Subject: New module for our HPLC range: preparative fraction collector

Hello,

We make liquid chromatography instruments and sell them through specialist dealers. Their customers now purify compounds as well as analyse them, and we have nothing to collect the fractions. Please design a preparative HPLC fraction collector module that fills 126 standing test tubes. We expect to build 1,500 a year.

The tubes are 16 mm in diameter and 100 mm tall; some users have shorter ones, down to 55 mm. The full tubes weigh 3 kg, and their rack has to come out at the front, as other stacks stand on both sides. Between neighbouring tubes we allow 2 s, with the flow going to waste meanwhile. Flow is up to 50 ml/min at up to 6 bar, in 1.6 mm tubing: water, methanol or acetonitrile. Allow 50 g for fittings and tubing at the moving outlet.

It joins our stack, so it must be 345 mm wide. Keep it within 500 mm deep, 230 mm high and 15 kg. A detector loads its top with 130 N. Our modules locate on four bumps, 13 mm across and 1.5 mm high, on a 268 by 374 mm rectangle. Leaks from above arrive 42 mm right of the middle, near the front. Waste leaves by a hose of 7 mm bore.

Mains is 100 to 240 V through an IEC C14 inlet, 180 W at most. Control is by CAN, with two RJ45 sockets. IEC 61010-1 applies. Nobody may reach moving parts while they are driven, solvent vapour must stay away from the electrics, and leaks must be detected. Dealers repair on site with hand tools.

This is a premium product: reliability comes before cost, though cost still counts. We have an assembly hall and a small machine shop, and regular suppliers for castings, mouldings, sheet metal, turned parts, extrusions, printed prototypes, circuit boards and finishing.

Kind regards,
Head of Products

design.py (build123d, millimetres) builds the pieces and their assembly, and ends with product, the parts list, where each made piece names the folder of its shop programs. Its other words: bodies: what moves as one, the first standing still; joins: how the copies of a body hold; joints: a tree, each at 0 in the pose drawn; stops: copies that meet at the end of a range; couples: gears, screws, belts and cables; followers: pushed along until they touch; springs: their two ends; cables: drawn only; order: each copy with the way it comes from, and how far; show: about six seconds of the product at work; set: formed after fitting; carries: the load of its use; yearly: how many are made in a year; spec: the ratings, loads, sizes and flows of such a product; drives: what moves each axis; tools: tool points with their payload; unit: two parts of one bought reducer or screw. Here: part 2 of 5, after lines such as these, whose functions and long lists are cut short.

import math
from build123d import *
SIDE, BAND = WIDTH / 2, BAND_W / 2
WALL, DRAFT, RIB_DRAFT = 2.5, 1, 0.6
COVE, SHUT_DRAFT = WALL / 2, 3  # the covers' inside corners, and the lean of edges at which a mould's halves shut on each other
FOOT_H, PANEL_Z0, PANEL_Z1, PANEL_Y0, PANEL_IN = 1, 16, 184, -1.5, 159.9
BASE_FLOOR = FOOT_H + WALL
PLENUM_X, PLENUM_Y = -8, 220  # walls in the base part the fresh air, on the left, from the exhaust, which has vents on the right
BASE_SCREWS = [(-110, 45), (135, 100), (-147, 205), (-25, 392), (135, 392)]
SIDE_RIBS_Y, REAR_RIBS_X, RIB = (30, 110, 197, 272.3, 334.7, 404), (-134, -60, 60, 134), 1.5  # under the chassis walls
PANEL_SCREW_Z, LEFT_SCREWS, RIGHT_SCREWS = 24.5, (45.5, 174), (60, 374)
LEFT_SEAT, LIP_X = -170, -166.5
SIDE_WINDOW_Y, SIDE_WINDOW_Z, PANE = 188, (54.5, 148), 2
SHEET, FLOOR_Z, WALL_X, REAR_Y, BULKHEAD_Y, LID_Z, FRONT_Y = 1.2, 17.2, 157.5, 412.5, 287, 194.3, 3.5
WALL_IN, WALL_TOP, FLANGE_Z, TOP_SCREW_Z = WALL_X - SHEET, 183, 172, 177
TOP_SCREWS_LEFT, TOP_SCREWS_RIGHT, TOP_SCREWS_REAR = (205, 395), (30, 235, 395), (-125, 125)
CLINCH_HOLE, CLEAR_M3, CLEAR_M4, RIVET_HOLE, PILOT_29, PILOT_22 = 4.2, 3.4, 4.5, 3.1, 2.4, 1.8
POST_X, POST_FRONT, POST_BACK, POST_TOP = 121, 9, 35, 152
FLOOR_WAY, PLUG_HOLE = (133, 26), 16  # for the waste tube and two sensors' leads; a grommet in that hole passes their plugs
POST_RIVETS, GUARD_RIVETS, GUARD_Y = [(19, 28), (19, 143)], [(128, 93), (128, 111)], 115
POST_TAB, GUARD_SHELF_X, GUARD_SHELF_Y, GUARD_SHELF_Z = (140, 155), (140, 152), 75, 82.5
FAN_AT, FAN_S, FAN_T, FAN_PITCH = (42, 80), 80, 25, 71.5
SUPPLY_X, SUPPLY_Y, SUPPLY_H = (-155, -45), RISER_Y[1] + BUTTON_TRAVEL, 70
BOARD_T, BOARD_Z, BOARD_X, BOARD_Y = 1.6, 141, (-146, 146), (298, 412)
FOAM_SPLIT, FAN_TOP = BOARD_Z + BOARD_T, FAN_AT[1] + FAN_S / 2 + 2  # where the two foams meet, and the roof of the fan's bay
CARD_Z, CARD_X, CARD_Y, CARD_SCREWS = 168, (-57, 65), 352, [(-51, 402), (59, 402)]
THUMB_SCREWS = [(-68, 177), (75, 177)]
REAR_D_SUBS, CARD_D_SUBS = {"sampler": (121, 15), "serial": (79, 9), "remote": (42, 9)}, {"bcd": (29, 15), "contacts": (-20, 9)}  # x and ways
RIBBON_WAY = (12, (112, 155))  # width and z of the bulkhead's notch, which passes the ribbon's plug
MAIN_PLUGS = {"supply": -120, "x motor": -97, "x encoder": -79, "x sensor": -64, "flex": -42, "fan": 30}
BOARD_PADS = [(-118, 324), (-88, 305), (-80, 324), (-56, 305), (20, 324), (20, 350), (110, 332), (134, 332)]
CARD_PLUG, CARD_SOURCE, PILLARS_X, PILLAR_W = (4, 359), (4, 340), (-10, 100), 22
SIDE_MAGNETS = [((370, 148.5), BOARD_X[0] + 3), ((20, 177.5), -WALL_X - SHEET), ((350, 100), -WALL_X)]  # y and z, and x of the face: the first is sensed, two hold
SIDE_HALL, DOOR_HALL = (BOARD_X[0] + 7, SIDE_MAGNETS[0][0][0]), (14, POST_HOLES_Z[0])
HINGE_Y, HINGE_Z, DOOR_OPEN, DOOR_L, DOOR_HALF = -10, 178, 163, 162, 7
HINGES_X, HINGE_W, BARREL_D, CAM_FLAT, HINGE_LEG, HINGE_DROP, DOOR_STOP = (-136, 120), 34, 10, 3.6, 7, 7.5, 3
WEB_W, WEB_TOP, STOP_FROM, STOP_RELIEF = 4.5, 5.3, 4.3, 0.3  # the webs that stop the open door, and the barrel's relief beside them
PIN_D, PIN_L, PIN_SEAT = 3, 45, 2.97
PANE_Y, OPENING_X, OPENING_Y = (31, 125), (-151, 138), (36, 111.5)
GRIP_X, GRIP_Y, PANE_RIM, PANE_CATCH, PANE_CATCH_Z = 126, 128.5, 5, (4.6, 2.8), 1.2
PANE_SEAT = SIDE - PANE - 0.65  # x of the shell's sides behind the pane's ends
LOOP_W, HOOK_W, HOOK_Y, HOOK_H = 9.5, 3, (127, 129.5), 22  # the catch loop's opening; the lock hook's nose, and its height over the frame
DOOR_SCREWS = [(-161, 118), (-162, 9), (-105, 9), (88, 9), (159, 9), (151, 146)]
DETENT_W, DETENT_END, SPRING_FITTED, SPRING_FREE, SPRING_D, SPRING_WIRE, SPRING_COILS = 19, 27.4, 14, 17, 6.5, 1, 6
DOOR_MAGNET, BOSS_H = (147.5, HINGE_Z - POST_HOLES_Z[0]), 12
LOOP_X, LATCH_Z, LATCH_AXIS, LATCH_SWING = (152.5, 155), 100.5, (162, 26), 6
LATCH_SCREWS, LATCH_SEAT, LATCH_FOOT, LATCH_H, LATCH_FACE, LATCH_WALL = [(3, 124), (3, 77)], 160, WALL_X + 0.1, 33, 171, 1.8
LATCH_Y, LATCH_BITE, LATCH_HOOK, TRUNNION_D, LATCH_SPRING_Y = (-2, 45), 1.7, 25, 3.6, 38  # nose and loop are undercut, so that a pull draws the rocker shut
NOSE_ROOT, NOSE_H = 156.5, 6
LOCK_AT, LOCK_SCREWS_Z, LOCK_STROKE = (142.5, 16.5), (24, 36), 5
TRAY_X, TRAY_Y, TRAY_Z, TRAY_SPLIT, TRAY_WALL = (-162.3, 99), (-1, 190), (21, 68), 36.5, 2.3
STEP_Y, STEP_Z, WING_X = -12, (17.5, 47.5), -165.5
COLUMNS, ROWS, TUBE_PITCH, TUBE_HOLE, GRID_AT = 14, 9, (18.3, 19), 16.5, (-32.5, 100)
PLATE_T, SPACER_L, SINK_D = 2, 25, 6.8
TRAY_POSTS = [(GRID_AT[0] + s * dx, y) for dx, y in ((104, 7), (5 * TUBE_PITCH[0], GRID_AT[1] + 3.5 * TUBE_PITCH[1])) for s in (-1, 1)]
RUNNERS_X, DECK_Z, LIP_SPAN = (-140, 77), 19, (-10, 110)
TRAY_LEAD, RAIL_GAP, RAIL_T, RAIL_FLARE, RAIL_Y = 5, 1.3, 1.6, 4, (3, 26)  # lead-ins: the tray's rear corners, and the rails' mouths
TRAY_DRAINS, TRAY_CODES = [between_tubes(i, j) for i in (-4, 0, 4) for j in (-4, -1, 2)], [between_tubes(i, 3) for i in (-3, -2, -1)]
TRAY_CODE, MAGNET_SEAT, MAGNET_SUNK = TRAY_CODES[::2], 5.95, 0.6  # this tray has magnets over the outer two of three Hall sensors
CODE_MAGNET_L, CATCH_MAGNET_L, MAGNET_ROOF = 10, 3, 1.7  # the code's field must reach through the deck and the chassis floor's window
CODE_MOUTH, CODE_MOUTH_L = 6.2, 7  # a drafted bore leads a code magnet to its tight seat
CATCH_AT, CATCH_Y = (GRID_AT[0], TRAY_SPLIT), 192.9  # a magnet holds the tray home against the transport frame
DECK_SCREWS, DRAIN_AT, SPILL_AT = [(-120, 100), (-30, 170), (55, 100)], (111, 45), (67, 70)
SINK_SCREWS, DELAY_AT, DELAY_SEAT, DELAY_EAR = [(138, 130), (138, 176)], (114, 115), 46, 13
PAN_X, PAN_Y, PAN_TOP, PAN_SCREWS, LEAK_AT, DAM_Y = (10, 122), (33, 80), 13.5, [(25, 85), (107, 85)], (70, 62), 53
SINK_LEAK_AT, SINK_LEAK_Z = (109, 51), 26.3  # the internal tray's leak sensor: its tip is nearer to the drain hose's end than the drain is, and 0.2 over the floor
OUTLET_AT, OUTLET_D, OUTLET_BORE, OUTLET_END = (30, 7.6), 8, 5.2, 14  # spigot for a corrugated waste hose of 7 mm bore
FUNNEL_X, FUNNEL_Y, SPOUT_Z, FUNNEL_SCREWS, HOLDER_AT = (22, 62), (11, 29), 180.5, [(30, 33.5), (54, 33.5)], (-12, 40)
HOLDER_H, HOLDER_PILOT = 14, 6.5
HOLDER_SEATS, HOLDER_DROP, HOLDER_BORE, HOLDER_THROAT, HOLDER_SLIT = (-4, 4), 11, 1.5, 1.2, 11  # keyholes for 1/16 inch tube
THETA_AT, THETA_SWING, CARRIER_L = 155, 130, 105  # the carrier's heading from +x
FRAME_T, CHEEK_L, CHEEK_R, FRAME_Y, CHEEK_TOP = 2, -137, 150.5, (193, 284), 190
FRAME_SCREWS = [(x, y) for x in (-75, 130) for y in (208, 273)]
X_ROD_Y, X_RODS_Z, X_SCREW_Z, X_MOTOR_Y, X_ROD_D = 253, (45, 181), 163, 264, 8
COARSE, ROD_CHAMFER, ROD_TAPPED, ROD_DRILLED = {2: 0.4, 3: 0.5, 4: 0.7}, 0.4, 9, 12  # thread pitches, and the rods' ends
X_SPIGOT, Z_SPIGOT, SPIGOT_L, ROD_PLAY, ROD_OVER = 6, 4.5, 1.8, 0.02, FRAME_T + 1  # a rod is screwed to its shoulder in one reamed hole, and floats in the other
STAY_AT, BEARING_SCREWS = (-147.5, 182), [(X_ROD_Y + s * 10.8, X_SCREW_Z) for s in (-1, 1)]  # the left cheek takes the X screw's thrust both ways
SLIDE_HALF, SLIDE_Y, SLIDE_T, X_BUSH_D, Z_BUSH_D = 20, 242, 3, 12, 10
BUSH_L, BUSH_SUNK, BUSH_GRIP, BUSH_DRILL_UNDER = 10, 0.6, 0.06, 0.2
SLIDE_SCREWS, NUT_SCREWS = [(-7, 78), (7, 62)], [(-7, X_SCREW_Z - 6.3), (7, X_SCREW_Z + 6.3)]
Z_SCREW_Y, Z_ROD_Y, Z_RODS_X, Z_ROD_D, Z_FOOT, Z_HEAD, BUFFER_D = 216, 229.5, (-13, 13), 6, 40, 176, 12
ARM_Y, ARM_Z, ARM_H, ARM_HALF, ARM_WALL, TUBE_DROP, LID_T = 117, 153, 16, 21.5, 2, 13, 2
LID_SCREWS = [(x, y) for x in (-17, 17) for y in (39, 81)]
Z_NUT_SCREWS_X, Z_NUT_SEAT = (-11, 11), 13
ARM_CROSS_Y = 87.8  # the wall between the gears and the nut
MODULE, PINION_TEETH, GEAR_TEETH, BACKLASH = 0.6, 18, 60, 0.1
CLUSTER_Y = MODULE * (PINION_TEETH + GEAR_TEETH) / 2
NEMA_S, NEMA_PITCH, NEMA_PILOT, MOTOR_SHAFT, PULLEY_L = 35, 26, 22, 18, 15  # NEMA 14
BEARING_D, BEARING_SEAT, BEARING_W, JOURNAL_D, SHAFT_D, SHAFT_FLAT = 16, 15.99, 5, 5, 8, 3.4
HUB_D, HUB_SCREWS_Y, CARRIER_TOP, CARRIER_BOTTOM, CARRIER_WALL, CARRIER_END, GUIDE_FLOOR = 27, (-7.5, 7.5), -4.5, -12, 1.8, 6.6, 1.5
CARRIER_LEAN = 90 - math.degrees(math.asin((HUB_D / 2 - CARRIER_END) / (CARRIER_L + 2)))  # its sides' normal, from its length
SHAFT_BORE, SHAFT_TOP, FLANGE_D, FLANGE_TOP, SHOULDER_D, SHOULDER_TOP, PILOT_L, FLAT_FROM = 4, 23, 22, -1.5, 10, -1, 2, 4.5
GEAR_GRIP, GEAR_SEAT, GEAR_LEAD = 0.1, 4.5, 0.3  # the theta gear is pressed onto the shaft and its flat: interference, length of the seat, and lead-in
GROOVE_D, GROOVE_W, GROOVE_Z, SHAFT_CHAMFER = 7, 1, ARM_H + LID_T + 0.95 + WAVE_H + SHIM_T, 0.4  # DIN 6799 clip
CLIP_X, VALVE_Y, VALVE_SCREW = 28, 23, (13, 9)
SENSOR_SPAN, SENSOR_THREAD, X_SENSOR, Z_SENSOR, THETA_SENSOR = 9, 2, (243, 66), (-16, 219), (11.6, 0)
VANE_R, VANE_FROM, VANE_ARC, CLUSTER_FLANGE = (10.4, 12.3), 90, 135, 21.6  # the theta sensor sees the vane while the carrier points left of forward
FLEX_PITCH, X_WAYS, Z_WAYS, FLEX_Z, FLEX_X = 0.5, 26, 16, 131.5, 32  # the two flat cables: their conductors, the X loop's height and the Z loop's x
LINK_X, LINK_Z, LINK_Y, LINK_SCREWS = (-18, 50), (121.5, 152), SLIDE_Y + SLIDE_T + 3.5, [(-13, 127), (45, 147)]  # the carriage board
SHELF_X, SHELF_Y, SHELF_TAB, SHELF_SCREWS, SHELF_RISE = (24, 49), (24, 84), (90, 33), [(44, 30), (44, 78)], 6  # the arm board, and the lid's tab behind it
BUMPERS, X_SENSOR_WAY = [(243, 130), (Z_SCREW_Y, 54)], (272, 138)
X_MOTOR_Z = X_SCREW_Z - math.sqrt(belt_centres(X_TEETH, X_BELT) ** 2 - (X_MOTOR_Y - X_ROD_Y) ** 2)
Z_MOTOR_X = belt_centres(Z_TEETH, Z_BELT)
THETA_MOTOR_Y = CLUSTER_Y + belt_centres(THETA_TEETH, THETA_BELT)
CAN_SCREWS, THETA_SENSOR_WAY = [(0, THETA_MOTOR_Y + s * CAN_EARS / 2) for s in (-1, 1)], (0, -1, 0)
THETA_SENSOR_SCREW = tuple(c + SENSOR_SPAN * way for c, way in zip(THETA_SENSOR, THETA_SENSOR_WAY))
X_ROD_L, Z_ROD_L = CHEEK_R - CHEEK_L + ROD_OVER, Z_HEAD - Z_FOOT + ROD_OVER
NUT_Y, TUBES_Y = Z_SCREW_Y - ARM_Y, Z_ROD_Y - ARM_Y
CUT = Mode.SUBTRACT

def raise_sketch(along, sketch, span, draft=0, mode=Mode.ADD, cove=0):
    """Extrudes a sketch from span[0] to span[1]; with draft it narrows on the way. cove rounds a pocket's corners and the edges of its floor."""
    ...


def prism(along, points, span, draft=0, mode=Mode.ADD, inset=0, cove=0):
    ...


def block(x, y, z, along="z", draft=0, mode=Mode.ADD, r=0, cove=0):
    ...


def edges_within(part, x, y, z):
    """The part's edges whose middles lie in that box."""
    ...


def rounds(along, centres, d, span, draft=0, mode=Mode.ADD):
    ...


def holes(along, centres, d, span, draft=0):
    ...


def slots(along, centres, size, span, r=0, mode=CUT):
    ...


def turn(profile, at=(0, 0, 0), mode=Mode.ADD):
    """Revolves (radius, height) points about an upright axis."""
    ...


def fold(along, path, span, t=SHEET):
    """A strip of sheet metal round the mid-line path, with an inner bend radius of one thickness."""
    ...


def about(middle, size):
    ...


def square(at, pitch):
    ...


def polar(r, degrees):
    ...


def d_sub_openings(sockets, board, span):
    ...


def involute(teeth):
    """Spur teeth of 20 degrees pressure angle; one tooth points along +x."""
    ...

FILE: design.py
def make_guard():
    """The bracket on the right wall, below the ribbon cable."""
    with BuildPart() as guard:
        fold("z", [(131, GUARD_Y + SHEET / 2), (WALL_IN - SHEET / 2, GUARD_Y + SHEET / 2), (WALL_IN - SHEET / 2, GUARD_Y + 21)], (85, 119))
        fillet(guard.edges().filter_by(Axis.Y).group_by(Axis.X)[0], 4)
        fold("x", [(GUARD_Y + SHEET / 2, 90), (GUARD_Y + SHEET / 2, GUARD_SHELF_Z), (GUARD_SHELF_Y, GUARD_SHELF_Z)], GUARD_SHELF_X)
        holes("y", [(148, 106)], 7, (GUARD_Y, GUARD_Y + SHEET))
        holes("x", GUARD_RIVETS, RIVET_HOLE, (WALL_IN - SHEET, WALL_IN))
    return guard.part


def make_slot_cover():
    face = (REAR_Y + SHEET, REAR_Y + 2 * SHEET)
    with BuildPart() as cover:
        block((THUMB_SCREWS[0][0] - 6, THUMB_SCREWS[1][0] + 6), face, (CARD_Z - 7, PANEL_Z1 - 0.2), "y", r=2)
        for x, y in CARD_SCREWS:
            block(about(x, 13), face, (CARD_Z - 8, CARD_Z + 2), mode=CUT)
            fold("x", [(face[0] + SHEET / 2, CARD_Z + 5), (face[0] + SHEET / 2, CARD_Z - SHEET / 2), (y - 6, CARD_Z - SHEET / 2)], about(x, 11))
        holes("z", CARD_SCREWS, CLINCH_HOLE, (CARD_Z - SHEET, CARD_Z))
        holes("y", THUMB_SCREWS, CLEAR_M3, face)
        d_sub_openings(CARD_D_SUBS, CARD_Z, face)
    return cover.part


def lower_foam_ways(mode):
    """What is hollowed out from above"""
    way = lambda x, y, floor, r=0: block(x, y, (FOAM_SPLIT, floor), draft=SHUT_DRAFT, mode=mode, r=r)
    way((-72, PLENUM_X - 17), (348, 398), FLOOR_Z + SUPPLY_H, 8)  # chimney
    way((-108, PLENUM_X - 16), (280, 400), BOARD_Z - 13, 6)  # under the drivers
    way((BOARD_X[0] - 0.3, BOARD_X[1] + 0.3), (280, 420), BOARD_Z)  # the board's seat
    way((BOARD_X[0] + 5, BOARD_X[1] - 4), (BOARD_Y[0] + 3, REAR_Y - 3), BOARD_Z - 5, 3)
    way((BOARD_X[1], 170), (280, 353), RIBBON_WAY[1][0])  # for the ribbon
    way((WALL_IN - RIBBON_WAY[0] - 1, 170), (280, BOARD_Y[0] + 1), RIBBON_WAY[1][0])
    way(about(MAIN_PLUGS["supply"], 20), (280, BOARD_Y[0]), FLOOR_Z + SUPPLY_H - 1)  # for the supply's leads
    way(about(MAIN_PLUGS["fan"], 5.5), (280, BULKHEAD_Y + SHEET + 3.4), FAN_TOP - 1)  # the fan's leads fill this groove
    way((-170, BOARD_X[0] + 1), about(SIDE_HALL[1], 24), BOARD_Z)


def make_lower_foam():
    """Fresh air is drawn through the supply, up the chimney, under the drivers and through the harness window into the tray's compartment.
    The fan then blows it, with the vapour, down a closed duct and out of the base: no vapour passes the electrics."""
    fresh, duct = about(PLENUM_X, 12)
    with BuildPart() as foam:
        block((-WALL_IN + 0.1, WALL_IN - 0.1), (BULKHEAD_Y + SHEET + 0.1, REAR_Y - 0.1), (FOAM_SPLIT, FLOOR_Z), draft=DRAFT, r=4)
        block((-170, SUPPLY_X[1] + 3), (280, 420), (FLOOR_Z, FLOOR_Z + SUPPLY_H + 0.5), draft=DRAFT, mode=CUT)
        block((-75, fresh), (280, 402), (FLOOR_Z, FLOOR_Z + SUPPLY_H + 8), draft=DRAFT, mode=CUT, r=6)
        block((duct, FAN_AT[0] + FAN_S / 2 + 4), (280, 330), (FLOOR_Z, FAN_TOP), draft=DRAFT, mode=CUT)  # the fan's bay
        block((duct + 2, 142), (304, 402), (FLOOR_Z, FAN_TOP - 2), draft=DRAFT, mode=CUT, r=6)  # exhaust duct
        lower_foam_ways(CUT)
        rounds("z", BOARD_PADS, 10, (BOARD_Z - 13.5, BOARD_Z), DRAFT)  # these back the board where plugs are pushed in
    return foam.part


def upper_foam_vault(mode):
    """The room over the board, and the way into it for the side door's magnet"""
    block((BOARD_X[0] + 3.5, BOARD_X[1] - 3.5), (280, 420), (FOAM_SPLIT, 186), draft=SHUT_DRAFT, mode=mode)
    block((-170, BOARD_X[0] + 6), about(SIDE_HALL[1], 25), (FOAM_SPLIT, SIDE_MAGNETS[0][0][1] + 11), draft=SHUT_DRAFT, mode=mode)


def upper_foam_notches():
    block((128, 170), (275, 354), (LID_Z, FOAM_SPLIT), draft=SHUT_DRAFT, mode=CUT)  # for the ribbon and the light pipe
    block((-170, BOARD_X[0] + 7), (275, 295), (LID_Z, STAY_AT[1] - 6), draft=SHUT_DRAFT, mode=CUT)


def make_upper_foam():
    with BuildPart() as foam:
        block((-WALL_IN + 0.1, WALL_IN - 0.1), (BULKHEAD_Y + SHEET + 0.1, REAR_Y - 0.1), (FOAM_SPLIT, LID_Z), draft=DRAFT, r=4)
        upper_foam_vault(CUT)
        upper_foam_notches()
        for x in PILLARS_X:  # pillars press the board down, and hold its front edge
            block(about(x, PILLAR_W), (290, BOARD_Y[0] + 5), (187, BOARD_Z), draft=DRAFT, r=3)
        block((-50, 125), (BOARD_Y[0] - 0.1, 310), (BOARD_Z - 1, FOAM_SPLIT), mode=CUT)
        for s in (-1, 1):
            block((s * (WALL_IN - 5), s * 170), about(TOP_SCREWS_LEFT[-1], 10), (LID_Z, TOP_SCREW_Z - 5), draft=DRAFT, mode=CUT)
    return foam.part


# ---- Front door
def grip_pocket(mode):
    """Room for the tray's front, open at the door's free edge."""
    block((-SIDE + WALL, GRIP_X), (GRIP_Y, DOOR_L + 5), (DOOR_HALF, -DOOR_HALF + WALL), draft=SHUT_DRAFT, mode=mode, cove=COVE)


def make_door_shell():
    t, inner, deck = DOOR_HALF, -DOOR_HALF + WALL, -DOOR_HALF + 2 * PANE
    (x0, x1), (y0, y1) = OPENING_X, OPENING_Y
    with BuildPart() as shell:
        for end in (-t, t):
            block((-SIDE, SIDE), (-t - 2, DOOR_L), (0, end), draft=DRAFT)
        prism("x", [(-t, -t, t - 0.1), (DOOR_L + 5, -t), (DOOR_L + 5, t), (-t, t, 4)], (-SIDE - 1, SIDE + 1), mode=Mode.INTERSECT)
        rim = SIDE - WALL
        prism("z", [(-rim, -3.4), (rim, -3.4), (rim, DOOR_L - 2), (GRIP_X + WALL, DOOR_L - 2), (GRIP_X + WALL, GRIP_Y - WALL), (-rim, GRIP_Y - WALL)], (t, inner), DRAFT, CUT, cove=COVE)
        grip_pocket(CUT)
        block((-SIDE + 1, SIDE - 1), (PANE_Y[0] - 2, PANE_Y[1] + 2), (inner, deck))  # the pane lies on a sunk deck
        for s in (-1, 1):
            block((s * (SIDE - 1), s * (PANE_SEAT - PANE + 0.1)), (PANE_Y[0] - 2, PANE_Y[1] + 1.5), (deck, t - WALL), draft=RIB_DRAFT)
            block((s * (SIDE - 2 * PANE), s * (SIDE + 5)), (PANE_Y[0] - 0.2, PANE_Y[1] + 0.2), (t - WALL, t), mode=CUT)
            for end in (-t - 1, t + 1):
                block((s * PANE_SEAT, s * (SIDE + 5)), (PANE_Y[0] - 0.3, PANE_Y[1] + 0.3), (end, 0), draft=DRAFT, mode=CUT)
            prism("y", [(s * (SIDE - 3), 0), (s * (SIDE - PANE - 0.2), 0), (s * (SIDE - PANE + 0.6), 1.5), (s * (SIDE - PANE + 0.6), 2.5), (s * (SIDE - 3), 2.5)], about(sum(PANE_Y) / 2, 4))  # snap nub
        block((-SIDE - 1, SIDE + 1), (PANE_Y[0] - 0.3, PANE_Y[1] + 0.3), (-t - 1, -t + PANE), mode=CUT)
        for s in (-1, 1):  # clears the cove inside the pane's corners
            prism("y", [(s * (PANE_SEAT - 0.8), -t + PANE), (s * (PANE_SEAT + 0.4), -t + PANE), (s * (PANE_SEAT + 0.4), -t + PANE + 1.2)], (PANE_Y[0] - 0.1, PANE_Y[1] + 0.1), mode=CUT)
        block((x0 - WALL, x1 + WALL), (y0 - WALL, y1 + WALL), (deck, t), draft=DRAFT, r=3)
        fillet(edges_within(shell, (-rim + 1, rim - 1), (PANE_Y[0], GRIP_Y - WALL), about(deck, 0.1)), PANE / 2)
        block(OPENING_X, OPENING_Y, (t, -t), draft=DRAFT, mode=CUT, r=1)
        rounds("z", DOOR_SCREWS, 5.4, (inner, t - WALL - 1), DRAFT)
        holes("z", DOOR_SCREWS, PILOT_22, (t, inner + 2))
        for x in HINGES_X:
            for s in (-1, 1):
                block((x + s * (HINGE_W / 2 + 0.3), x + s * (HINGE_W / 2 + 3)), (-4, 14), (inner, PIN_D / 2), draft=RIB_DRAFT)  # pin saddle
                block(about(x + s * (DETENT_W / 2 + 1.1), 1.6), (15, DETENT_END), (inner, 2), draft=RIB_DRAFT)  # detent guide
            block(about(x, PIN_L - 3), about(0, PIN_D + 0.2), (PIN_D / 2, -PIN_D / 2), mode=CUT)
            block(about(x, HINGE_W + 0.8), (-t - 1, DOOR_STOP + 0.15), (t, inner), draft=RIB_DRAFT, mode=CUT)
            prism("y", [(u, z) for z, play, way in ((-t, 0.85, 1), (0, 0.7, -1)) for u in about(x, HINGE_W + play)[::way]], (-t - 1, DOOR_STOP), mode=CUT)
            block(about(x, 9), (CAM_FLAT + 2 + SPRING_FITTED, CAM_FLAT + 4.4 + SPRING_FITTED), (inner, 2), draft=RIB_DRAFT)  # spring seat
            for u in about(x, 6):
                block(about(u, 2), (CAM_FLAT + 4 + SPRING_FITTED, DETENT_END - 2.4), (inner, 1.5), draft=RIB_DRAFT)
    return shell.part


def make_door_frame():
    t, under, rim = DOOR_HALF, DOOR_HALF - WALL, SIDE - WALL - 0.3
    (x0, x1), (y0, y1) = OPENING_X, OPENING_Y
    ear, edge, loop = GRIP_X + WALL + 0.3, GRIP_Y - WALL - 0.3, HINGE_Z - LATCH_Z
    with BuildPart() as frame:
        prism("z", [(-rim, -3, 1), (rim, -3, 1), (rim, DOOR_L - 2.3, 1), (ear, DOOR_L - 2.3, 1), (ear, edge), (-rim, edge, 1)], (under, t))
        block((x0 - WALL - 0.2, x1 + WALL + 0.2), (y0 - WALL - 0.2, y1 + WALL + 0.2), (under, t), mode=CUT, r=3)
        block((-120, 58), (14, y0), (t - 0.4, t), mode=CUT)  # field for a label
        block((-168.5, -166.8), (8, 111), (t, t + 4), draft=DRAFT)
        block((168, 169.6), (130, 144), (t, t + 5), draft=DRAFT)
        rounds("z", [DOOR_MAGNET], 10, (t, t + BOSS_H), DRAFT)
        holes("z", [DOOR_MAGNET], 5, (t + BOSS_H, t), DRAFT)
        holes("z", [DOOR_MAGNET], 6.05, (t + BOSS_H, t + BOSS_H - 3))
        block(LOOP_X, about(loop, 17), (t, t + 7.5), draft=DRAFT)  # the latch catches this loop
        rise = lambda x: t + 4.5 + (LOOP_X[1] - x) * math.tan(math.radians(LATCH_HOOK))
        with BuildPart(mode=CUT):
            block((LOOP_X[0] - 1, LOOP_X[1] + 1), about(loop, LOOP_W), (under, t + 7), draft=SHUT_DRAFT)
            prism("y", [(x, z) for x in (LOOP_X[0] - 2, LOOP_X[1] + 2) for z in ((rise(x), t + 8) if x < LOOP_X[0] else (t + 8, rise(x)))], about(loop, 10), mode=CUT)
        block(about(LOCK_AT[0], 5), (123, HOOK_Y[0]), (t, t + HOOK_H + 4), draft=RIB_DRAFT)  # the lock's bolt goes behind this hook
        prism("x", [(120, t), (123.5, t), (123.5, t + 14)], about(LOCK_AT[0], HOOK_W))
        prism("x", [(y, t + HOOK_H + z) for y, z in ((HOOK_Y[0] - 1, 0), (HOOK_Y[1], 0), (HOOK_Y[1], 1.5), (HOOK_Y[0] - 1, 4))], about(LOCK_AT[0], HOOK_W))
        for x, y in (((139.5, 147.5), (HOOK_Y[0], 133.5)), ((142.5, 150.5), (38, 47)), ((143, 148.5), (10.5, 16))):
            block(x, y, (under, t), mode=CUT)
        rounds("z", DOOR_SCREWS, 6.6, (under, under - 1))
        holes("z", DOOR_SCREWS, 4.4, (t, t - 1.6))
        holes("z", DOOR_SCREWS, 2.4, (t, 0))
        for x in HINGES_X:
            for s in (-1, 1):
                block((x + s * (HINGE_W / 2 + 0.5), x + s * (HINGE_W / 2 + 3)), (-3, 4), (under, PIN_D / 2 + 0.1))  # keeps the pin in its saddle
            block(about(x, HINGE_W + 1), (-4, 14), (under, t), mode=CUT)
            block(about(x, 16.6), (0, DETENT_END + 1.7), (under, t), mode=CUT)
    return frame.part


def pane_hollow(mode):
    block((-SIDE + PANE, SIDE - PANE), (PANE_Y[0] - 5, PANE_Y[1] + 5), (PANE_RIM, -DOOR_HALF + PANE), draft=SHUT_DRAFT, mode=mode, cove=PANE / 2)


def make_front_window():
    with BuildPart() as pane:
        block((-SIDE, SIDE), PANE_Y, (PANE_RIM, -DOOR_HALF), draft=DRAFT)
        pane_hollow(CUT)
        slots("x", [(sum(PANE_Y) / 2, PANE_CATCH_Z)], PANE_CATCH, (-SIDE - 1, SIDE + 1))
    return pane.part


def on_door(along, across):
    """y and z from the hinge's pin, of a point on the open door."""
    lean = 180 - DOOR_OPEN
    return tuple(a + b for a, b in zip(polar(along, 90 + lean), polar(across, lean)))


def make_hinge(reamed=True):
    """About its pin. The webs on the legs are the open door's stop; the barrel has the detent's flat."""
    back = FRONT_Y - HINGE_Y
    above = lambda along, across=12: [on_door(along, -6), on_door(along, across), on_door(9, across), on_door(9, -6)]
    legs = [(x, -HINGE_DROP) for x in about(0, HINGE_W - HINGE_LEG)]
    with BuildPart() as hinge:
        rounds("x", [(0, 0)], BARREL_D, about(0, HINGE_W))
        prism("x", above(CAM_FLAT), about(0, HINGE_W), mode=CUT)
        for x, z in legs:
            block(about(x, WEB_W), (0, back), (z, WEB_TOP), "y", RIB_DRAFT)
            prism("x", above(DOOR_STOP), about(x, HINGE_LEG), mode=CUT)
            prism("x", above(DOOR_STOP - STOP_RELIEF, STOP_FROM), about(x, HINGE_LEG + 0.2), mode=CUT)
            block(about(x, HINGE_LEG - 0.2), (0, back), about(z, 6.6), "y", DRAFT, r=1.5)
            prism("x", [(0, z + 3.3), (-3, z + 3.2), (-3, z - 3.2, 2.8), (0, z - 3.3)], about(x, HINGE_LEG - 0.2))
        holes("y", legs, PILOT_29, (back, 0.2), RIB_DRAFT)
        for end in about(0, HINGE_W):
            holes("x", [(0, 0)], PIN_SEAT if reamed else PIN_D - 0.25, (end, 0), 0 if reamed else RIB_DRAFT)
    return hinge.part


def make_detent():
    """In the door's frame. A spring inside presses its nose on the hinge's flat."""
    low, high = -DOOR_HALF + WALL + 0.1, DOOR_HALF - WALL - 0.1
    with BuildPart() as detent:
        block(about(0, DETENT_W), (CAM_FLAT, DETENT_END), (low, high), draft=RIB_DRAFT)
        block(about(0, 16), (12, DETENT_END - 0.2), (high, DOOR_HALF), draft=DRAFT)
        prism("x", [(7, high), (12.5, high), (12.5, DOOR_HALF), (11.5, DOOR_HALF)], about(0, 15.8))
        block(about(0, DETENT_W - 4), (CAM_FLAT + 2, DETENT_END - 2), (low, high - 1.4), draft=RIB_DRAFT, mode=CUT)
        block(about(0, 12), (14, DETENT_END - 2.4), (low + 7, DOOR_HALF - 2), draft=RIB_DRAFT, mode=CUT)
    return detent.part


def make_latch():
    """A rocker on two trunnions: a push on the back of its pad draws the nose out of the door's loop."""
    (x, y), tip, (low, high) = LATCH_AXIS, LOOP_X[1] - LATCH_BITE, about(LATCH_Z, LATCH_H)
    inside = LATCH_FACE - LATCH_WALL
    with BuildPart() as latch:
        block((x, LATCH_FACE), LATCH_Y, (low, high), "x", DRAFT, r=1)
        block((x, inside), (1.2, LATCH_Y[1] - LATCH_WALL), (low + LATCH_WALL, high - LATCH_WALL), "x", DRAFT, CUT, cove=LATCH_WALL / 2)
        block((inside, x), about(4.5, RIB), (low + 1, high - 1), "x", RIB_DRAFT)
        block((x, LATCH_SEAT), about(4.5, 1.2), about(LATCH_Z, 16), "x", DRAFT)  # rests on the housing
        rounds("x", [(LATCH_SPRING_Y, LATCH_Z)], 4.8, (inside, inside - 1.2), 10)
        for end, s in ((low, -1), (high, 1)):
            rounds("z", [(x, y)], TRUNNION_D, (end - s * (LATCH_WALL - 0.1), end + s * 3.3))
        block((inside, x), (0, 2.25), about(LATCH_Z, 7.3), "x", DRAFT)
        block((x, NOSE_ROOT), (-1.9, 2.1), about(LATCH_Z, 7), "x", DRAFT)
        back = lambda u: (u, 1.1 + (LOOP_X[1] - u) * math.tan(math.radians(LATCH_HOOK)))
        prism("z", [(NOSE_ROOT + 0.5, -1.8), back(NOSE_ROOT + 0.5), back(tip), (tip, back(tip)[1] - 0.5), (tip + 2.7, -1.75)], about(LATCH_Z, NOSE_H))  # the closing door rides over this 40 degree ramp
    return latch.part


def make_latch_housing():
    """Two wings on a plate, which backs onto the chassis and stops the rocker both ways."""
    (x, y), (low, high) = LATCH_AXIS, about(LATCH_Z, LATCH_H)
    with BuildPart() as housing:
        block((LATCH_FOOT, LATCH_SEAT), (2.5, LATCH_Y[1] + 2), (low - 4.5, high + 4.5), "x", DRAFT, r=2)
        for root, length, s in ((high, 21, 1), (low, 31, -1)):
            wing = [(-2, 0.6), (12, 0.6), (12, 13), (2, length), (-2, length)]
            prism("x", [(u, root + s * v) for u, v in wing], (LATCH_FOOT, 165), DRAFT)
            prism("x", [(u, root + s * v) for u, v in wing], (165, LATCH_SEAT), DRAFT, CUT, inset=1.4)
            block((LATCH_SEAT, x + TRUNNION_D / 2), about(y, 8), (root + s * 0.3, root + s * 3.6), "x", DRAFT)
            block((165, x - TRUNNION_D / 2 - 0.1), about(y, TRUNNION_D + 0.3), (root, root + s * 4), "x", RIB_DRAFT, CUT)
        rounds("x", [(LATCH_SPRING_Y, LATCH_Z)], 4.8, (LATCH_SEAT, LATCH_SEAT + 2), 5)
        holes("x", LATCH_SCREWS, 2.4, (LATCH_FOOT, LATCH_SEAT))
    return housing.part

# ---- Trays and leak handling
def tray_front(tray, x, wing):
    """The front wall and the hollow step that the hand pulls."""
    for end in (STEP_Z[0], TRAY_Z[1]):
        block((wing, x[1]), (TRAY_Y[0], TRAY_Y[0] + TRAY_WALL), (TRAY_SPLIT, end), draft=RIB_DRAFT)
    for end in STEP_Z:
        block((wing, x[1]), (STEP_Y, TRAY_Y[0] + 1), (TRAY_SPLIT, end), draft=RIB_DRAFT)
    fillet(edges_within(tray, (wing + 1, x[1] - 1), about(TRAY_Y[0], 1), about(STEP_Z[1], 0.1)), COVE)
    prism("x", [(STEP_Y - 1, STEP_Z[1] - 2.5), (STEP_Y + 4, STEP_Z[1]), (STEP_Y - 1, STEP_Z[1])], (wing - 1, x[1] + 1), mode=CUT)
    block((wing + TRAY_WALL, x[1] - TRAY_WALL), (STEP_Y + TRAY_WALL, TRAY_Y[0]), (STEP_Z[0], STEP_Z[1] - 3), draft=RIB_DRAFT, mode=CUT, cove=COVE)


def tray_plan(x, y, lead, r=0):
    return [(x[0], y[0], r), (x[1], y[0], r), (x[1], y[1] - lead), (x[1] - lead, y[1]), (x[0] + lead, y[1]), (x[0], y[1] - lead)]


def magnet_seats(along, centres, face, way, length, staked):
    """Pockets for magnets of diameter 6; two lugs are staked over each that is filled."""
    holes(along, centres, MAGNET_SEAT, (face, face + way * (length + MAGNET_SUNK)))
    if staked:
        slots(along, [(u + s * 3, v) for u, v in staked for s in (-1, 1)], (1.2, 2.5), (face, face + way * MAGNET_SUNK), mode=Mode.ADD)


def make_tray(staked=True):
    floor, seat = TRAY_Z[0] + WALL, TRAY_Z[1] - SPACER_L - PLATE_T
    with BuildPart() as tray:
        for end in TRAY_Z:
            prism("z", tray_plan(TRAY_X, TRAY_Y, TRAY_LEAD), (TRAY_SPLIT, end), RIB_DRAFT)
        tray_front(tray, TRAY_X, WING_X)
        fillet(edges_within(tray, about(sum(TRAY_X) / 2, 10), about(TRAY_Y[0] + TRAY_WALL, 1), about(TRAY_Z[0], 0.1)), COVE)
        prism("z", tray_plan((TRAY_X[0] + 2, TRAY_X[1] - 2), (TRAY_Y[0] + TRAY_WALL + 0.1, TRAY_Y[1] - 2), TRAY_LEAD - 1), (TRAY_Z[1], floor), RIB_DRAFT, CUT, cove=COVE)
        for x in RUNNERS_X:
            prism("z", [(x - 1, 5), (x + 1, 5), (x + 1, TRAY_Y[1] - 5), (x + 0.5, TRAY_Y[1] - 2), (x - 0.5, TRAY_Y[1] - 2), (x - 1, TRAY_Y[1] - 5)], (TRAY_Z[0], DECK_Z))
        rounds("z", TRAY_POSTS, 8, (floor, seat), DRAFT)
        holes("z", TRAY_POSTS, 3.6, (seat, floor), DRAFT)
        holes("z", TRAY_POSTS, 4, (seat, seat - 4.5))
        holes("z", TRAY_DRAINS, 8, (floor, TRAY_Z[0]))  # spills fall through to the deck, which leads them to the leak sensor
        rounds("z", TRAY_CODES, 9.5, (floor, TRAY_Z[0] + MAGNET_SUNK + CODE_MAGNET_L + MAGNET_ROOF), DRAFT)
        holes("z", TRAY_CODES, CODE_MOUTH, (TRAY_Z[0], TRAY_Z[0] + CODE_MOUTH_L), RIB_DRAFT)
        magnet_seats("z", TRAY_CODES, TRAY_Z[0], 1, CODE_MAGNET_L, staked and TRAY_CODE)
        rounds("y", [CATCH_AT], 9.5, (TRAY_Y[1] - 1, CATCH_Y))
        magnet_seats("y", [CATCH_AT], CATCH_Y, -1, CATCH_MAGNET_L, staked and [CATCH_AT])
    return tray.part


def tube_grid():
    with BuildSketch() as grid:
        with Locations(GRID_AT):
            with GridLocations(*TUBE_PITCH, COLUMNS, ROWS):
                Circle(TUBE_HOLE / 2)
    return grid.sketch


def make_tray_plate(sunk=True):
    span = (TRAY_Z[1], TRAY_Z[1] + PLATE_T)
    with BuildPart() as plate:
        prism("z", tray_plan(about(GRID_AT[0], 262), TRAY_Y, TRAY_LEAD, 2), span)
        raise_sketch("z", tube_grid(), span, mode=CUT)
        holes("z", TRAY_POSTS, CLEAR_M3, span)
        if sunk:
            holes("z", TRAY_POSTS, SINK_D, (span[1], span[1] - (SINK_D - CLEAR_M3) / 2), 45)
    return plate.part


def make_guide_plate():
    """Steadies the tubes lower down; the tray's walls close its outer holes."""
    span = (TRAY_Z[1] - SPACER_L - PLATE_T, TRAY_Z[1] - SPACER_L)
    with BuildPart() as plate:
        block(about(GRID_AT[0], (COLUMNS - 1) * TUBE_PITCH[0] + 6), (2.2, TRAY_Y[1] - 3), span, r=2)
        raise_sketch("z", tube_grid(), span, mode=CUT)
        holes("z", TRAY_POSTS, CLEAR_M3, span)
    return plate.part


def make_tray_base():
    deck = [(-160, 2), (119.5, 2), (119.5, POST_BACK + 2), (152, POST_BACK + 2), (152, TRAY_Y[1] + 2.2), (-160, TRAY_Y[1] + 2.2)]
    with BuildPart() as base:
        prism("z", deck, (FLOOR_Z, DECK_Z))
        for x in RUNNERS_X:
            for s in (-1, 1):  # rails
                edge = [(RAIL_GAP + RAIL_FLARE, RAIL_Y[0]), (RAIL_GAP, RAIL_Y[1]), (RAIL_GAP, TRAY_Y[1])]
                prism("z", [(x + s * u, y) for u, y in edge + [(u + RAIL_T, y) for u, y in edge[::-1]]], (DECK_Z, TRAY_Z[0] - 0.2))
        for y in LEFT_SCREWS:  # these ramps keep the tray off the left frame's nuts
            block((LIP_X + 2 * SHEET, -159), (y - 20, y - 4), (FLOOR_Z, DECK_Z))
            prism("z", [(LIP_X + 2 * SHEET, y - 20), (-163.1, y - 20), (TRAY_X[0] - 0.3, y - 12), (TRAY_X[0] - 0.3, y - 4), (LIP_X + 2 * SHEET, y - 4)], (DECK_Z, PANEL_SCREW_Z), RIB_DRAFT)
        block((-160, 152), (TRAY_Y[1], TRAY_Y[1] + 2.2), (DECK_Z, 38), draft=RIB_DRAFT)
        block(about(CATCH_AT[0], 16), about(TRAY_Y[1], 8), (38, CATCH_AT[1] - 6), draft=DRAFT, mode=CUT)
        block((TRAY_X[1] + 0.4, TRAY_X[1] + 2.4), (4, TRAY_Y[1] + 1), (DECK_Z, 38), draft=RIB_DRAFT)  # divider
        block(LIP_SPAN, (-1, 2.9), (FLOOR_Z, PANEL_Z0 + 0.05))
        prism("y", [(LIP_SPAN[0], FLOOR_Z), (1, 9.5), (22, 9.5), (44, 12.5), (LIP_SPAN[1], 14.3), (LIP_SPAN[1], FLOOR_Z)], (-1.9, -0.2))  # drip lip
        block((RUNNERS_X[0] + 5.5, RUNNERS_X[1] - 5.5), (6.2, 7.8), (DECK_Z, TRAY_Z[0] - 0.2))  # with the rails, this sill leads spills to the leak pan
        rounds("z", BASE_SCREWS[:1], 10, (DECK_Z, TRAY_Z[0] - 0.2))
        holes("z", DECK_SCREWS, CLEAR_M3, (FLOOR_Z, DECK_Z))
        holes("z", BASE_SCREWS[:2], 7, (FLOOR_Z, TRAY_Z[0]), DRAFT)
        holes("z", [DRAIN_AT, SPILL_AT], 9, (FLOOR_Z, DECK_Z))
        rounds("z", SINK_SCREWS, 6.5, (DECK_Z, 28), DRAFT)
        holes("z", SINK_SCREWS, PILOT_29, (28, DECK_Z))
    return base.part


def make_internal_tray():
    """Takes rinses and the leaks from above, and drains through one spigot; it carries the delay sensor."""
    x0, x1, top, low = TRAY_X[1] + 2.8, POST_X - 0.5, 44, DECK_Z + 0.6
    pan = [(x0, TRAY_Y[0]), (x1 - 1, TRAY_Y[0]), (x1 - 1, POST_BACK + 3), (147, POST_BACK + 3, 3), (147, TRAY_Y[1] - 1, 3), (x0, TRAY_Y[1] - 1, 3)]
    with BuildPart() as sink:
        for end in (low, top):
            prism("z", pan, (TRAY_SPLIT, end), DRAFT)
        tray_front(sink, (x0, x1 + 1), TRAY_X[1] + 1)
        prism("z", [(u, max(v, TRAY_Y[0] + 0.6), *r) for u, v, *r in pan], (top, low + 2), DRAFT, CUT, inset=2)
        for end in (STEP_Z[0], 43.5):
            block((x1, 157), (TRAY_Y[0], TRAY_Y[0] + TRAY_WALL), (TRAY_SPLIT, end), draft=RIB_DRAFT)
        prism("y", [(151, 43.5), (157.5, TRAY_SPLIT), (157.5, 43.5)], (-2, 2), mode=CUT)
        rounds("z", SINK_SCREWS, 11, (low + 2, 30), DRAFT)
        holes("z", SINK_SCREWS, 7.2, (low, 28), DRAFT)
        holes("z", SINK_SCREWS, CLEAR_M3, (28, 30))
        ear = (DELAY_AT[0], DELAY_AT[1] - DELAY_EAR)
        rounds("z", [DELAY_AT], 12.6, (low + 2, DELAY_SEAT), DRAFT)
        rounds("z", [ear], 7.4, (low + 2, DELAY_SEAT), DRAFT)
        holes("z", [DELAY_AT], 8.3, (DELAY_SEAT, low + 2), RIB_DRAFT)
        holes("z", [ear], PILOT_29, (DELAY_SEAT, DELAY_SEAT - 8.5), RIB_DRAFT)
        holes("z", [ear], 4.6, (low, DELAY_SEAT - 10), DRAFT)
        block((116, 132), (68, 80), (low + 2, 77), draft=RIB_DRAFT, r=3)  # rinse funnel
        block((117.6, 130.4), (69.6, 78.4), (77, low + 2), draft=RIB_DRAFT, mode=CUT, r=2)
        for (x, y), rim in ((DELAY_AT, DELAY_SEAT), ((124, 74), 77)):  # slits let both run into the tray
            block(about(x, 5), (y, y + 8), (rim, low + 2), draft=RIB_DRAFT, mode=CUT)
        rounds("z", [DRAIN_AT], 8.4, (low, PAN_TOP + 1), DRAFT)
        holes("z", [DRAIN_AT], 5.6, (low + 2, PAN_TOP + 1), DRAFT)
        rounds("z", [SINK_LEAK_AT], 5, (low + 2, SINK_LEAK_Z), DRAFT)
        holes("z", [SINK_LEAK_AT], PILOT_22, (SINK_LEAK_Z, low + 1.5))
    return sink.part


def make_leak_pan():
    with BuildPart() as pan:
        block(PAN_X, PAN_Y, (PAN_TOP, BASE_FLOOR), draft=DRAFT, r=4)
        rounds("y", [OUTLET_AT], OUTLET_D, (PAN_Y[0] + 1, OUTLET_END), RIB_DRAFT)
        block((PAN_X[0] + 1.8, PAN_X[1] - 1.8), (PAN_Y[0] + 1.8, PAN_Y[1] - 1.8), (PAN_TOP, BASE_FLOOR + 1.5), draft=DRAFT, mode=CUT, r=2.2)
        holes("y", [OUTLET_AT], OUTLET_BORE, (OUTLET_END, PAN_Y[0] + 2.5), RIB_DRAFT)
        block((PAN_X[0] + 1, PAN_X[1] - 1), about(DAM_Y, RIB), (BASE_FLOOR + 1.5, PAN_TOP - 2), draft=DRAFT)  # rinses pass before this dam, to the waste hose; spills gather at the sensor behind it
        for x, y in PAN_SCREWS:
            block(about(x, 8), (PAN_Y[1] - 1, y + 4), (PAN_TOP, PAN_TOP - 1.8))
        holes("z", PAN_SCREWS, 2.4, (PAN_TOP, PAN_TOP - 1.8))
        rounds("z", [LEAK_AT], 5, (BASE_FLOOR + 1.5, 10), DRAFT)
        holes("z", [LEAK_AT], PILOT_22, (10, BASE_FLOOR + 1.5))
    return pan.part


def make_funnel():
    low, middle = SPOUT_Z - 5, sum(FUNNEL_Y) / 2
    with BuildPart() as funnel:
        block((FUNNEL_X[0] - 1.8, FUNNEL_X[1] + 1.8), (FUNNEL_Y[0] - 1.8, FUNNEL_Y[1] + 1.8), (LID_Z, low), draft=DRAFT, r=3)
        rounds("z", FUNNEL_SCREWS, 6, (LID_Z, LID_Z - 8), DRAFT)
        rounds("x", [(middle, SPOUT_Z)], 7, (FUNNEL_X[1], FUNNEL_X[1] + 13), DRAFT)
        block(FUNNEL_X, FUNNEL_Y, (LID_Z, low + 1.8), draft=DRAFT, mode=CUT, r=1.5)
        holes("x", [(middle, SPOUT_Z)], 4.6, (FUNNEL_X[1] + 13, FUNNEL_X[1] - 1), DRAFT)
        holes("z", FUNNEL_SCREWS, PILOT_22, (LID_Z, LID_Z - 6.5))
    return funnel.part


def make_tube_holder():
    """Hangs from the top plate; the inlet and the waste tube snap into its keyholes, whose slits let the outer legs spring."""
    with BuildPart() as holder:
        rounds("z", [(0, 0)], 5.5, (0, -8), DRAFT)
        block((-8, 8), (-1.3, 1.3), (0, -HOLDER_H), draft=RIB_DRAFT)
        slots("y", [(x, -HOLDER_H) for x in HOLDER_SEATS], (HOLDER_THROAT, 2 * HOLDER_SLIT), (-2, 2), 0.5)
        holes("y", [(x, -HOLDER_DROP) for x in HOLDER_SEATS], HOLDER_BORE, (-2, 2))
        for x in HOLDER_SEATS:  # lead-ins
            prism("y", [(x - 1.1, -HOLDER_H), (x + 1.1, -HOLDER_H), (x, -HOLDER_DROP)], (-2, 2), mode=CUT)
        holes("z", [(0, 0)], PILOT_22, (0, -HOLDER_PILOT))
    return holder.part


# ---- Transport
def nema_holes(along, at, span, slide):
    """Seat of a NEMA 14 motor, slotted to tension its belt."""
    slots(along, [at], (NEMA_PILOT + 0.4 + slide[0], NEMA_PILOT + 0.4 + slide[1]), span, NEMA_PILOT / 2 + 0.1)
    slots(along, square(at, NEMA_PITCH), (CLEAR_M3 + slide[0], CLEAR_M3 + slide[1]), span, CLEAR_M3 / 2 - 0.1)


def make_transport_frame():
    t, mid = FRAME_T, FLOOR_Z + FRAME_T / 2
    left, right = (CHEEK_L - t, CHEEK_L), (CHEEK_R, CHEEK_R + t)
    with BuildPart() as frame:
        fold("y", [(CHEEK_L - t / 2, CHEEK_TOP), (CHEEK_L - t / 2, mid), (CHEEK_R + t / 2, mid), (CHEEK_R + t / 2, CHEEK_TOP)], (FRAME_Y[0] + 7, FRAME_Y[1] - 7), t)
        for cheek in (left, right):
            block(cheek, (FRAME_Y[1] - 9, FRAME_Y[1]), (FLOOR_Z + 8, CHEEK_TOP), "x")
        fold("x", [(FRAME_Y[1] - 12, mid), (FRAME_Y[1] - t / 2, mid), (FRAME_Y[1] - t / 2, 140)], (CHEEK_L + 5, CHEEK_R - 5), t)
        slots("y", [(FAN_AT[0] + 12 * k, FAN_AT[1]) for k in range(-2, 3)], (8, 66), (FRAME_Y[1] - t, FRAME_Y[1]), 3.9)  # air for the fan
        holes("x", [X_SENSOR_WAY], PLUG_HOLE, left)
        block(left, (FRAME_Y[1] - 3, FRAME_Y[1]), (STAY_AT[1] - 10, CHEEK_TOP), "x", mode=CUT)
        fold("z", [(CHEEK_L - t / 2, FRAME_Y[1] - 6), (CHEEK_L - t / 2, BULKHEAD_Y - t / 2), (STAY_AT[0] - 6, BULKHEAD_Y - t / 2)], (STAY_AT[1] - 8, CHEEK_TOP), t)  # stay to the bulkhead
        holes("y", [STAY_AT], CLEAR_M3, (BULKHEAD_Y - t, BULKHEAD_Y))
        fold("x", [(FRAME_Y[0] + 12, mid), (FRAME_Y[0] + t / 2, mid), (FRAME_Y[0] + t / 2, 58)], (CHEEK_L + 5, CHEEK_R - 5), t)
        prism("x", [(FRAME_Y[0] + 9, 40), (162, 40), (162, 83), (170, 91), (FRAME_Y[0] + 9, 91)], right)
        for cheek in (left, right):
            block(cheek, (FRAME_Y[0], 234), (91 if cheek == right else 80, CHEEK_TOP + 5), "x", mode=CUT)
        holes("x", [(170, 78), (190, 66)], 5.5, right)
        for cheek, d in ((left, X_SPIGOT), (right, X_ROD_D + ROD_PLAY)):
            holes("x", [(X_ROD_Y, z) for z in X_RODS_Z], d, cheek)
        holes("x", BEARING_SCREWS, 3, left)
        holes("x", [(X_ROD_Y, X_SCREW_Z)], BEARING_SEAT, (left[0], right[1]))
        nema_holes("x", (X_MOTOR_Y, X_MOTOR_Z), left, (0, 1))
        holes("x", [X_SENSOR], 4, left)
        holes("x", [(X_SENSOR[0], X_SENSOR[1] + SENSOR_SPAN)], SENSOR_THREAD, left)
        holes("z", FRAME_SCREWS, CLEAR_M3, (FLOOR_Z, FLOOR_Z + t))
    return frame.part


def guide_rod(d, length, spigot, thread):
    """Its shoulder on z = 0. Once the screw has drawn it home, the shoulder's friction keeps it from turning."""
    r, pilot, core, c = d / 2, (spigot - ROD_PLAY) / 2, (thread - COARSE[thread]) / 2, ROD_CHAMFER
    bore = [(0, ROD_DRILLED + 0.36 * core), (core, ROD_DRILLED), (core, ROD_TAPPED), (thread / 2, ROD_TAPPED), (thread / 2, 0)]
    with BuildPart() as rod:
        turn([*((u, depth - SPIGOT_L) for u, depth in bore), (pilot - c, -SPIGOT_L), (pilot, c - SPIGOT_L), (pilot, 0), (r - c / 2, 0), (r, c / 2), (r, length - c), (r - c, length), (0, length)])
    return rod.part


def make_x_rod():
    return guide_rod(X_ROD_D, X_ROD_L, X_SPIGOT, 4)


def make_z_rod():
    return guide_rod(Z_ROD_D, Z_ROD_L, Z_SPIGOT, 3)


def bush_seats(along, centres, d, ends, stage):
    """A bush's seat at each end of a bore: moulded, then reamed down to a shoulder, then staked with two lugs over the bush."""
    seat, drill, deep = d - BUSH_GRIP, d - BUSH_DRILL_UNDER, BUSH_L + BUSH_SUNK
    for end, other in (ends, ends[::-1]):
        down = lambda a, b: tuple(end + math.copysign(depth, other - end) for depth in (a, b))
        holes(along, centres, d - 1.6, (end, sum(ends) / 2), 0.5)
        if stage == "moulded":
            holes(along, centres, d - 0.4, down(0, deep), 0.5)
            continue
        holes(along, centres, seat, down(0, deep))
        holes(along, centres, drill, down(deep, deep + 0.5))
        holes(along, centres, drill, down(deep + 0.5, deep + 1.5), 59)
        if stage == "staked":
            slots(along, [(u + s * d / 2, v) for u, v in centres for s in (-1, 1)], (1.2, 2.5), down(0, BUSH_SUNK), mode=Mode.ADD)


def make_x_slide(stage="staked"):
    """In the carriage's frame. Two housings take the bushes, the nut sits between them; the wing carries the carriage board and the Z loop."""
    back = SLIDE_Y + SLIDE_T
    rods = [(X_ROD_Y, z) for z in X_RODS_Z]
    with BuildPart() as slide:
        block(about(0, 2 * SLIDE_HALF), (SLIDE_Y, back), (X_RODS_Z[0] - 8.1, X_RODS_Z[1] + 8.1), "y")
        prism("y", [(SLIDE_HALF, LINK_Z[0] - 15), (LINK_X[1], LINK_Z[0] + 5), (LINK_X[1], LINK_Z[1], 2), (SLIDE_HALF, LINK_Z[1])], (SLIDE_Y, back))
        rounds("y", LINK_SCREWS, 6.5, (back, LINK_Y), DRAFT)
        holes("y", LINK_SCREWS, PILOT_29, (SLIDE_Y, LINK_Y))
        rounds("x", rods, 16.6, about(0, 2 * SLIDE_HALF))
        for (y, z), inward in zip(rods, (1, -1)):
            prism("x", [(back, z - inward * 8.1), (y, z - inward * 8.3), (y, z + inward * 8.3), (back, z + inward * 8.5)], about(0, 2 * SLIDE_HALF))
            block(about(0, 34), (SLIDE_Y, SLIDE_Y + 2.5), about(z, 12), "y", DRAFT, CUT)
        rounds("y", SLIDE_SCREWS, 6.5, (back, back + 6), DRAFT)
        holes("y", SLIDE_SCREWS, PILOT_29, (SLIDE_Y, back + 6))
        holes("y", NUT_SCREWS, CLEAR_M3, (SLIDE_Y, back))
        bush_seats("x", rods, X_BUSH_D, about(0, 2 * SLIDE_HALF), stage)
    return slide.part


def make_z_frame():
    t, back = FRAME_T, SLIDE_Y - FRAME_T / 2
    foot, head = (Z_FOOT - t, Z_FOOT), (Z_HEAD, Z_HEAD + t)
    with BuildPart() as frame:
        fold("x", [(Z_SCREW_Y - 12, Z_HEAD + t / 2), (back, Z_HEAD + t / 2), (back, Z_FOOT - t / 2), (Z_SCREW_Y - 12, Z_FOOT - t / 2)], about(0, 2 * SLIDE_HALF), t)
        block((14, Z_MOTOR_X + NEMA_S / 2), about(Z_SCREW_Y, NEMA_S), foot, r=2)
        for flange, d in ((foot, Z_SPIGOT), (head, Z_ROD_D + ROD_PLAY)):
            holes("z", [(x, Z_ROD_Y) for x in Z_RODS_X], d, flange)
        holes("z", [(0, Z_SCREW_Y)], BEARING_SEAT, (foot[0], head[1]))
        nema_holes("z", (Z_MOTOR_X, Z_SCREW_Y), foot, (1, 0))
        holes("z", [Z_SENSOR], 4, head)
        holes("z", [(Z_SENSOR[0], Z_SENSOR[1] - SENSOR_SPAN)], SENSOR_THREAD, head)
        holes("y", SLIDE_SCREWS + NUT_SCREWS, CLEAR_M3, (SLIDE_Y - t, SLIDE_Y))
    return frame.part


def make_z_arm(stage="staked"):
    """About the theta axis, its floor on z = 0: the gear housing, with bush tubes and the nut's seat at its rear."""
    end, tubes = TUBES_Y + 7.5, [(x, TUBES_Y) for x in Z_RODS_X]
    nose, tail = [(x, -ARM_HALF, ARM_HALF - 0.5) for x in (-ARM_HALF, ARM_HALF)], [(x, end, 7.5) for x in (ARM_HALF, -ARM_HALF)]
    front, rear = about(ARM_CROSS_Y, 1.2)
    rooms = [*nose, (ARM_HALF, front + ARM_WALL), (-ARM_HALF, front + ARM_WALL)], [(-ARM_HALF, rear - ARM_WALL), (ARM_HALF, rear - ARM_WALL), *tail]
    nut_bosses, cored = [(x, NUT_Y) for x in Z_NUT_SCREWS_X], stage == "moulded"
    flank = CARRIER_LEAN - (180 - THETA_SWING - 2)
    apex, (u, v) = HUB_D / 2 / math.cos(math.radians(flank)), polar(17, flank)
    wedge = [(0, apex, 2.5), (u, apex + v, 0.5), (u, apex + v + 3, 1), (-u, apex + v + 3, 1), (-u, apex + v, 0.5)]
    with BuildPart() as arm:
        prism("z", nose + tail, (ARM_H, 0), DRAFT)
        for room in rooms:
            prism("z", room, (ARM_H, ARM_WALL), DRAFT, CUT, inset=ARM_WALL, cove=ARM_WALL / 2)
        for s in (-1, 1):
            prism("z", [(s * 6, TUBES_Y - 6.6, 5), (s * 16.5, TUBES_Y - 6.6), (s * 18.5, TUBES_Y - 4), (s * (ARM_HALF - 1), TUBES_Y - 4), (s * (ARM_HALF - 1), end - 1, 6.5), (s * 9, end - 1), (s * 9, end - 2.6), (s * 6, end - 5.6)], (ARM_WALL, ARM_H), RIB_DRAFT)
        rounds("z", [(x, y - 0.5) for x, y in tubes], 14.2, (0, -TUBE_DROP), RIB_DRAFT)
        for x, y in LID_SCREWS:
            s = math.copysign(1, x)
            prism("z", [(x - s * 3, y - 3, 2), (s * (ARM_HALF - 1), y - 3), (s * (ARM_HALF - 1), y + 3), (x - s * 3, y + 3, 2)], (ARM_WALL, ARM_H), RIB_DRAFT)
        rounds("z", nut_bosses, 6.5, (ARM_WALL, Z_NUT_SEAT), DRAFT)
        holes("z", LID_SCREWS + nut_bosses, PILOT_29, (ARM_H, 4), RIB_DRAFT)
        rounds("z", [(0, 0)], 20, (ARM_WALL, 4), DRAFT)
        rounds("z", [(0, CLUSTER_Y)], 7, (ARM_WALL, 3.6), DRAFT)
        prism("z", wedge, (0, -8), DRAFT)  # stops the carrier 2 degrees past its range, before the tube twists
        fillet(edges_within(arm, (-u - 1, u + 1), (0, apex + v + 4), about(0, 0.1)), ARM_WALL / 2)
        prism("z", [(0, apex), *((s * u * (v + 3) / v, apex + v + 3) for s in (1, -1))], (-8, -2.2), DRAFT, CUT, inset=ARM_WALL, cove=ARM_WALL / 2)
        block((-ARM_HALF + 1, Z_SENSOR[0] + 1.2), about(Z_SENSOR[1] - ARM_Y, 3), (ARM_WALL, ARM_H), draft=RIB_DRAFT)
        block((-ARM_HALF + 2.2, Z_SENSOR[0] + 1), about(Z_SENSOR[1] - ARM_Y, 2.6), (ARM_H, Z_HEAD - ARM_Z - 2), draft=DRAFT)  # flag for the Z reference sensor
        holes("z", [(0, NUT_Y)], 12.3, (0, ARM_WALL))
        holes("z", [(0, CLUSTER_Y)], PIN_D + 0.05, (-0.6, 3.6))  # blind; it steadies the lid's pin
        holes("z", [(0, CLUSTER_Y)], PIN_D + 1, (3.6, 3.1), 45)
        holes("z", [(0, 0)], BEARING_SEAT - (0.3 if cored else 0), (0, 4), 0.5 if cored else 0)
        bush_seats("z", tubes, Z_BUSH_D, (-TUBE_DROP, ARM_H), stage)
    return arm.part


def make_arm_lid():
    """Motor, pin, cluster and belt are built on it in the open. Its shelf carries the arm board, its tab the Z loop."""
    span, mid, (back, high) = (ARM_H, ARM_H + LID_T), ARM_H + LID_T / 2, SHELF_TAB
    shelf = [(ARM_HALF, SHELF_Y[0], 2), (SHELF_X[1] + 1, SHELF_Y[0], 3), (SHELF_X[1] + 1, SHELF_Y[1], 3), (ARM_HALF, SHELF_Y[1])]
    with BuildPart() as lid:
        prism("z", [(-ARM_HALF, -ARM_HALF, ARM_HALF - 0.5), (ARM_HALF, -ARM_HALF, ARM_HALF - 0.5), *shelf, (ARM_HALF, 88.5, 2), (-ARM_HALF, 88.5, 2)], span)
        fold("x", [(SHELF_Y[1] - 4, mid), (back - LID_T / 2, mid), (back - LID_T / 2, high)], about(FLEX_X, 15), LID_T)
        holes("z", [(0, 0)], BEARING_SEAT, span)
        holes("z", [(0, CLUSTER_Y)], PIN_SEAT, span)
        slots("z", [(0, THETA_MOTOR_Y)], (13.2, 14.4), span, 6.5)  # the motor slides to tension its belt
        holes("z", LID_SCREWS, 3.2, span)
        holes("z", [THETA_SENSOR], 3, span)
        holes("z", [THETA_SENSOR_SCREW], SENSOR_THREAD, span)
        holes("z", [*CAN_SCREWS, VALVE_SCREW, *SHELF_SCREWS], CLINCH_HOLE, span)
    return lid.part


def make_theta_shaft():
    """Hollow for the outlet tube; the flat drives it, the flange takes the carrier."""
    r, bore, foot, c = SHAFT_D / 2, SHAFT_BORE / 2, CARRIER_TOP - PILOT_L, SHAFT_CHAMFER
    with BuildPart() as shaft:
        turn([(bore, foot), (r - c, foot), (r, foot + c), (r, CARRIER_TOP), (FLANGE_D / 2, CARRIER_TOP), (FLANGE_D / 2, FLANGE_TOP), (SHOULDER_D / 2, FLANGE_TOP), (SHOULDER_D / 2, SHOULDER_TOP), (r, SHOULDER_TOP),
              (r, GROOVE_Z), (GROOVE_D / 2, GROOVE_Z), (GROOVE_D / 2, GROOVE_Z + GROOVE_W), (r, GROOVE_Z + GROOVE_W), (r, SHAFT_TOP - c), (r - c, SHAFT_TOP), (bore, SHAFT_TOP)])
        block((SHAFT_FLAT, SHAFT_D), about(0, 2 * SHAFT_D), (FLAT_FROM, SHAFT_TOP), mode=CUT)
        holes("z", [(0, y) for y in HUB_SCREWS_Y], 3, (CARRIER_TOP, FLANGE_TOP))
    return shaft.part


def make_theta_gear():
    """Pressed down to the end of the shaft's flat, so that the carrier has no play against the encoder and the vane."""
    top, tight = ARM_H + LID_T - 4.1, -GEAR_GRIP / 2
    with BuildPart() as gear:
        raise_sketch("z", involute(GEAR_TEETH), (5, 8.5))
        holes("z", [(0, 0)], 30, (8.5, 7), 5)
        rounds("z", [(0, 0)], 12, (7, top), DRAFT)
        rounds("z", [(0, 0)], 12, (5, FLAT_FROM))
        with BuildSketch() as vane:
            Circle(VANE_R[1])
            Circle(VANE_R[0], mode=CUT)
            Polygon((0, 0), *(polar(2 * VANE_R[1], VANE_FROM + k * VANE_ARC / 2) for k in range(3)), align=None, mode=Mode.INTERSECT)
        raise_sketch("z", vane.sketch, (7, ARM_H - 2.8), DRAFT)
        for span, play, draft in (((top, FLAT_FROM + GEAR_SEAT), 0.09, RIB_DRAFT), ((top, FLAT_FROM), tight, 0), ((FLAT_FROM, FLAT_FROM + GEAR_LEAD), tight + GEAR_LEAD, 45)):
            with BuildSketch() as bore:
                Circle(SHAFT_D / 2 + play)
                with Locations((SHAFT_FLAT + play + 1, 0)):
                    Rectangle(2, SHAFT_D, mode=CUT)
            raise_sketch("z", bore.sketch, span, draft, CUT)
    return gear.part
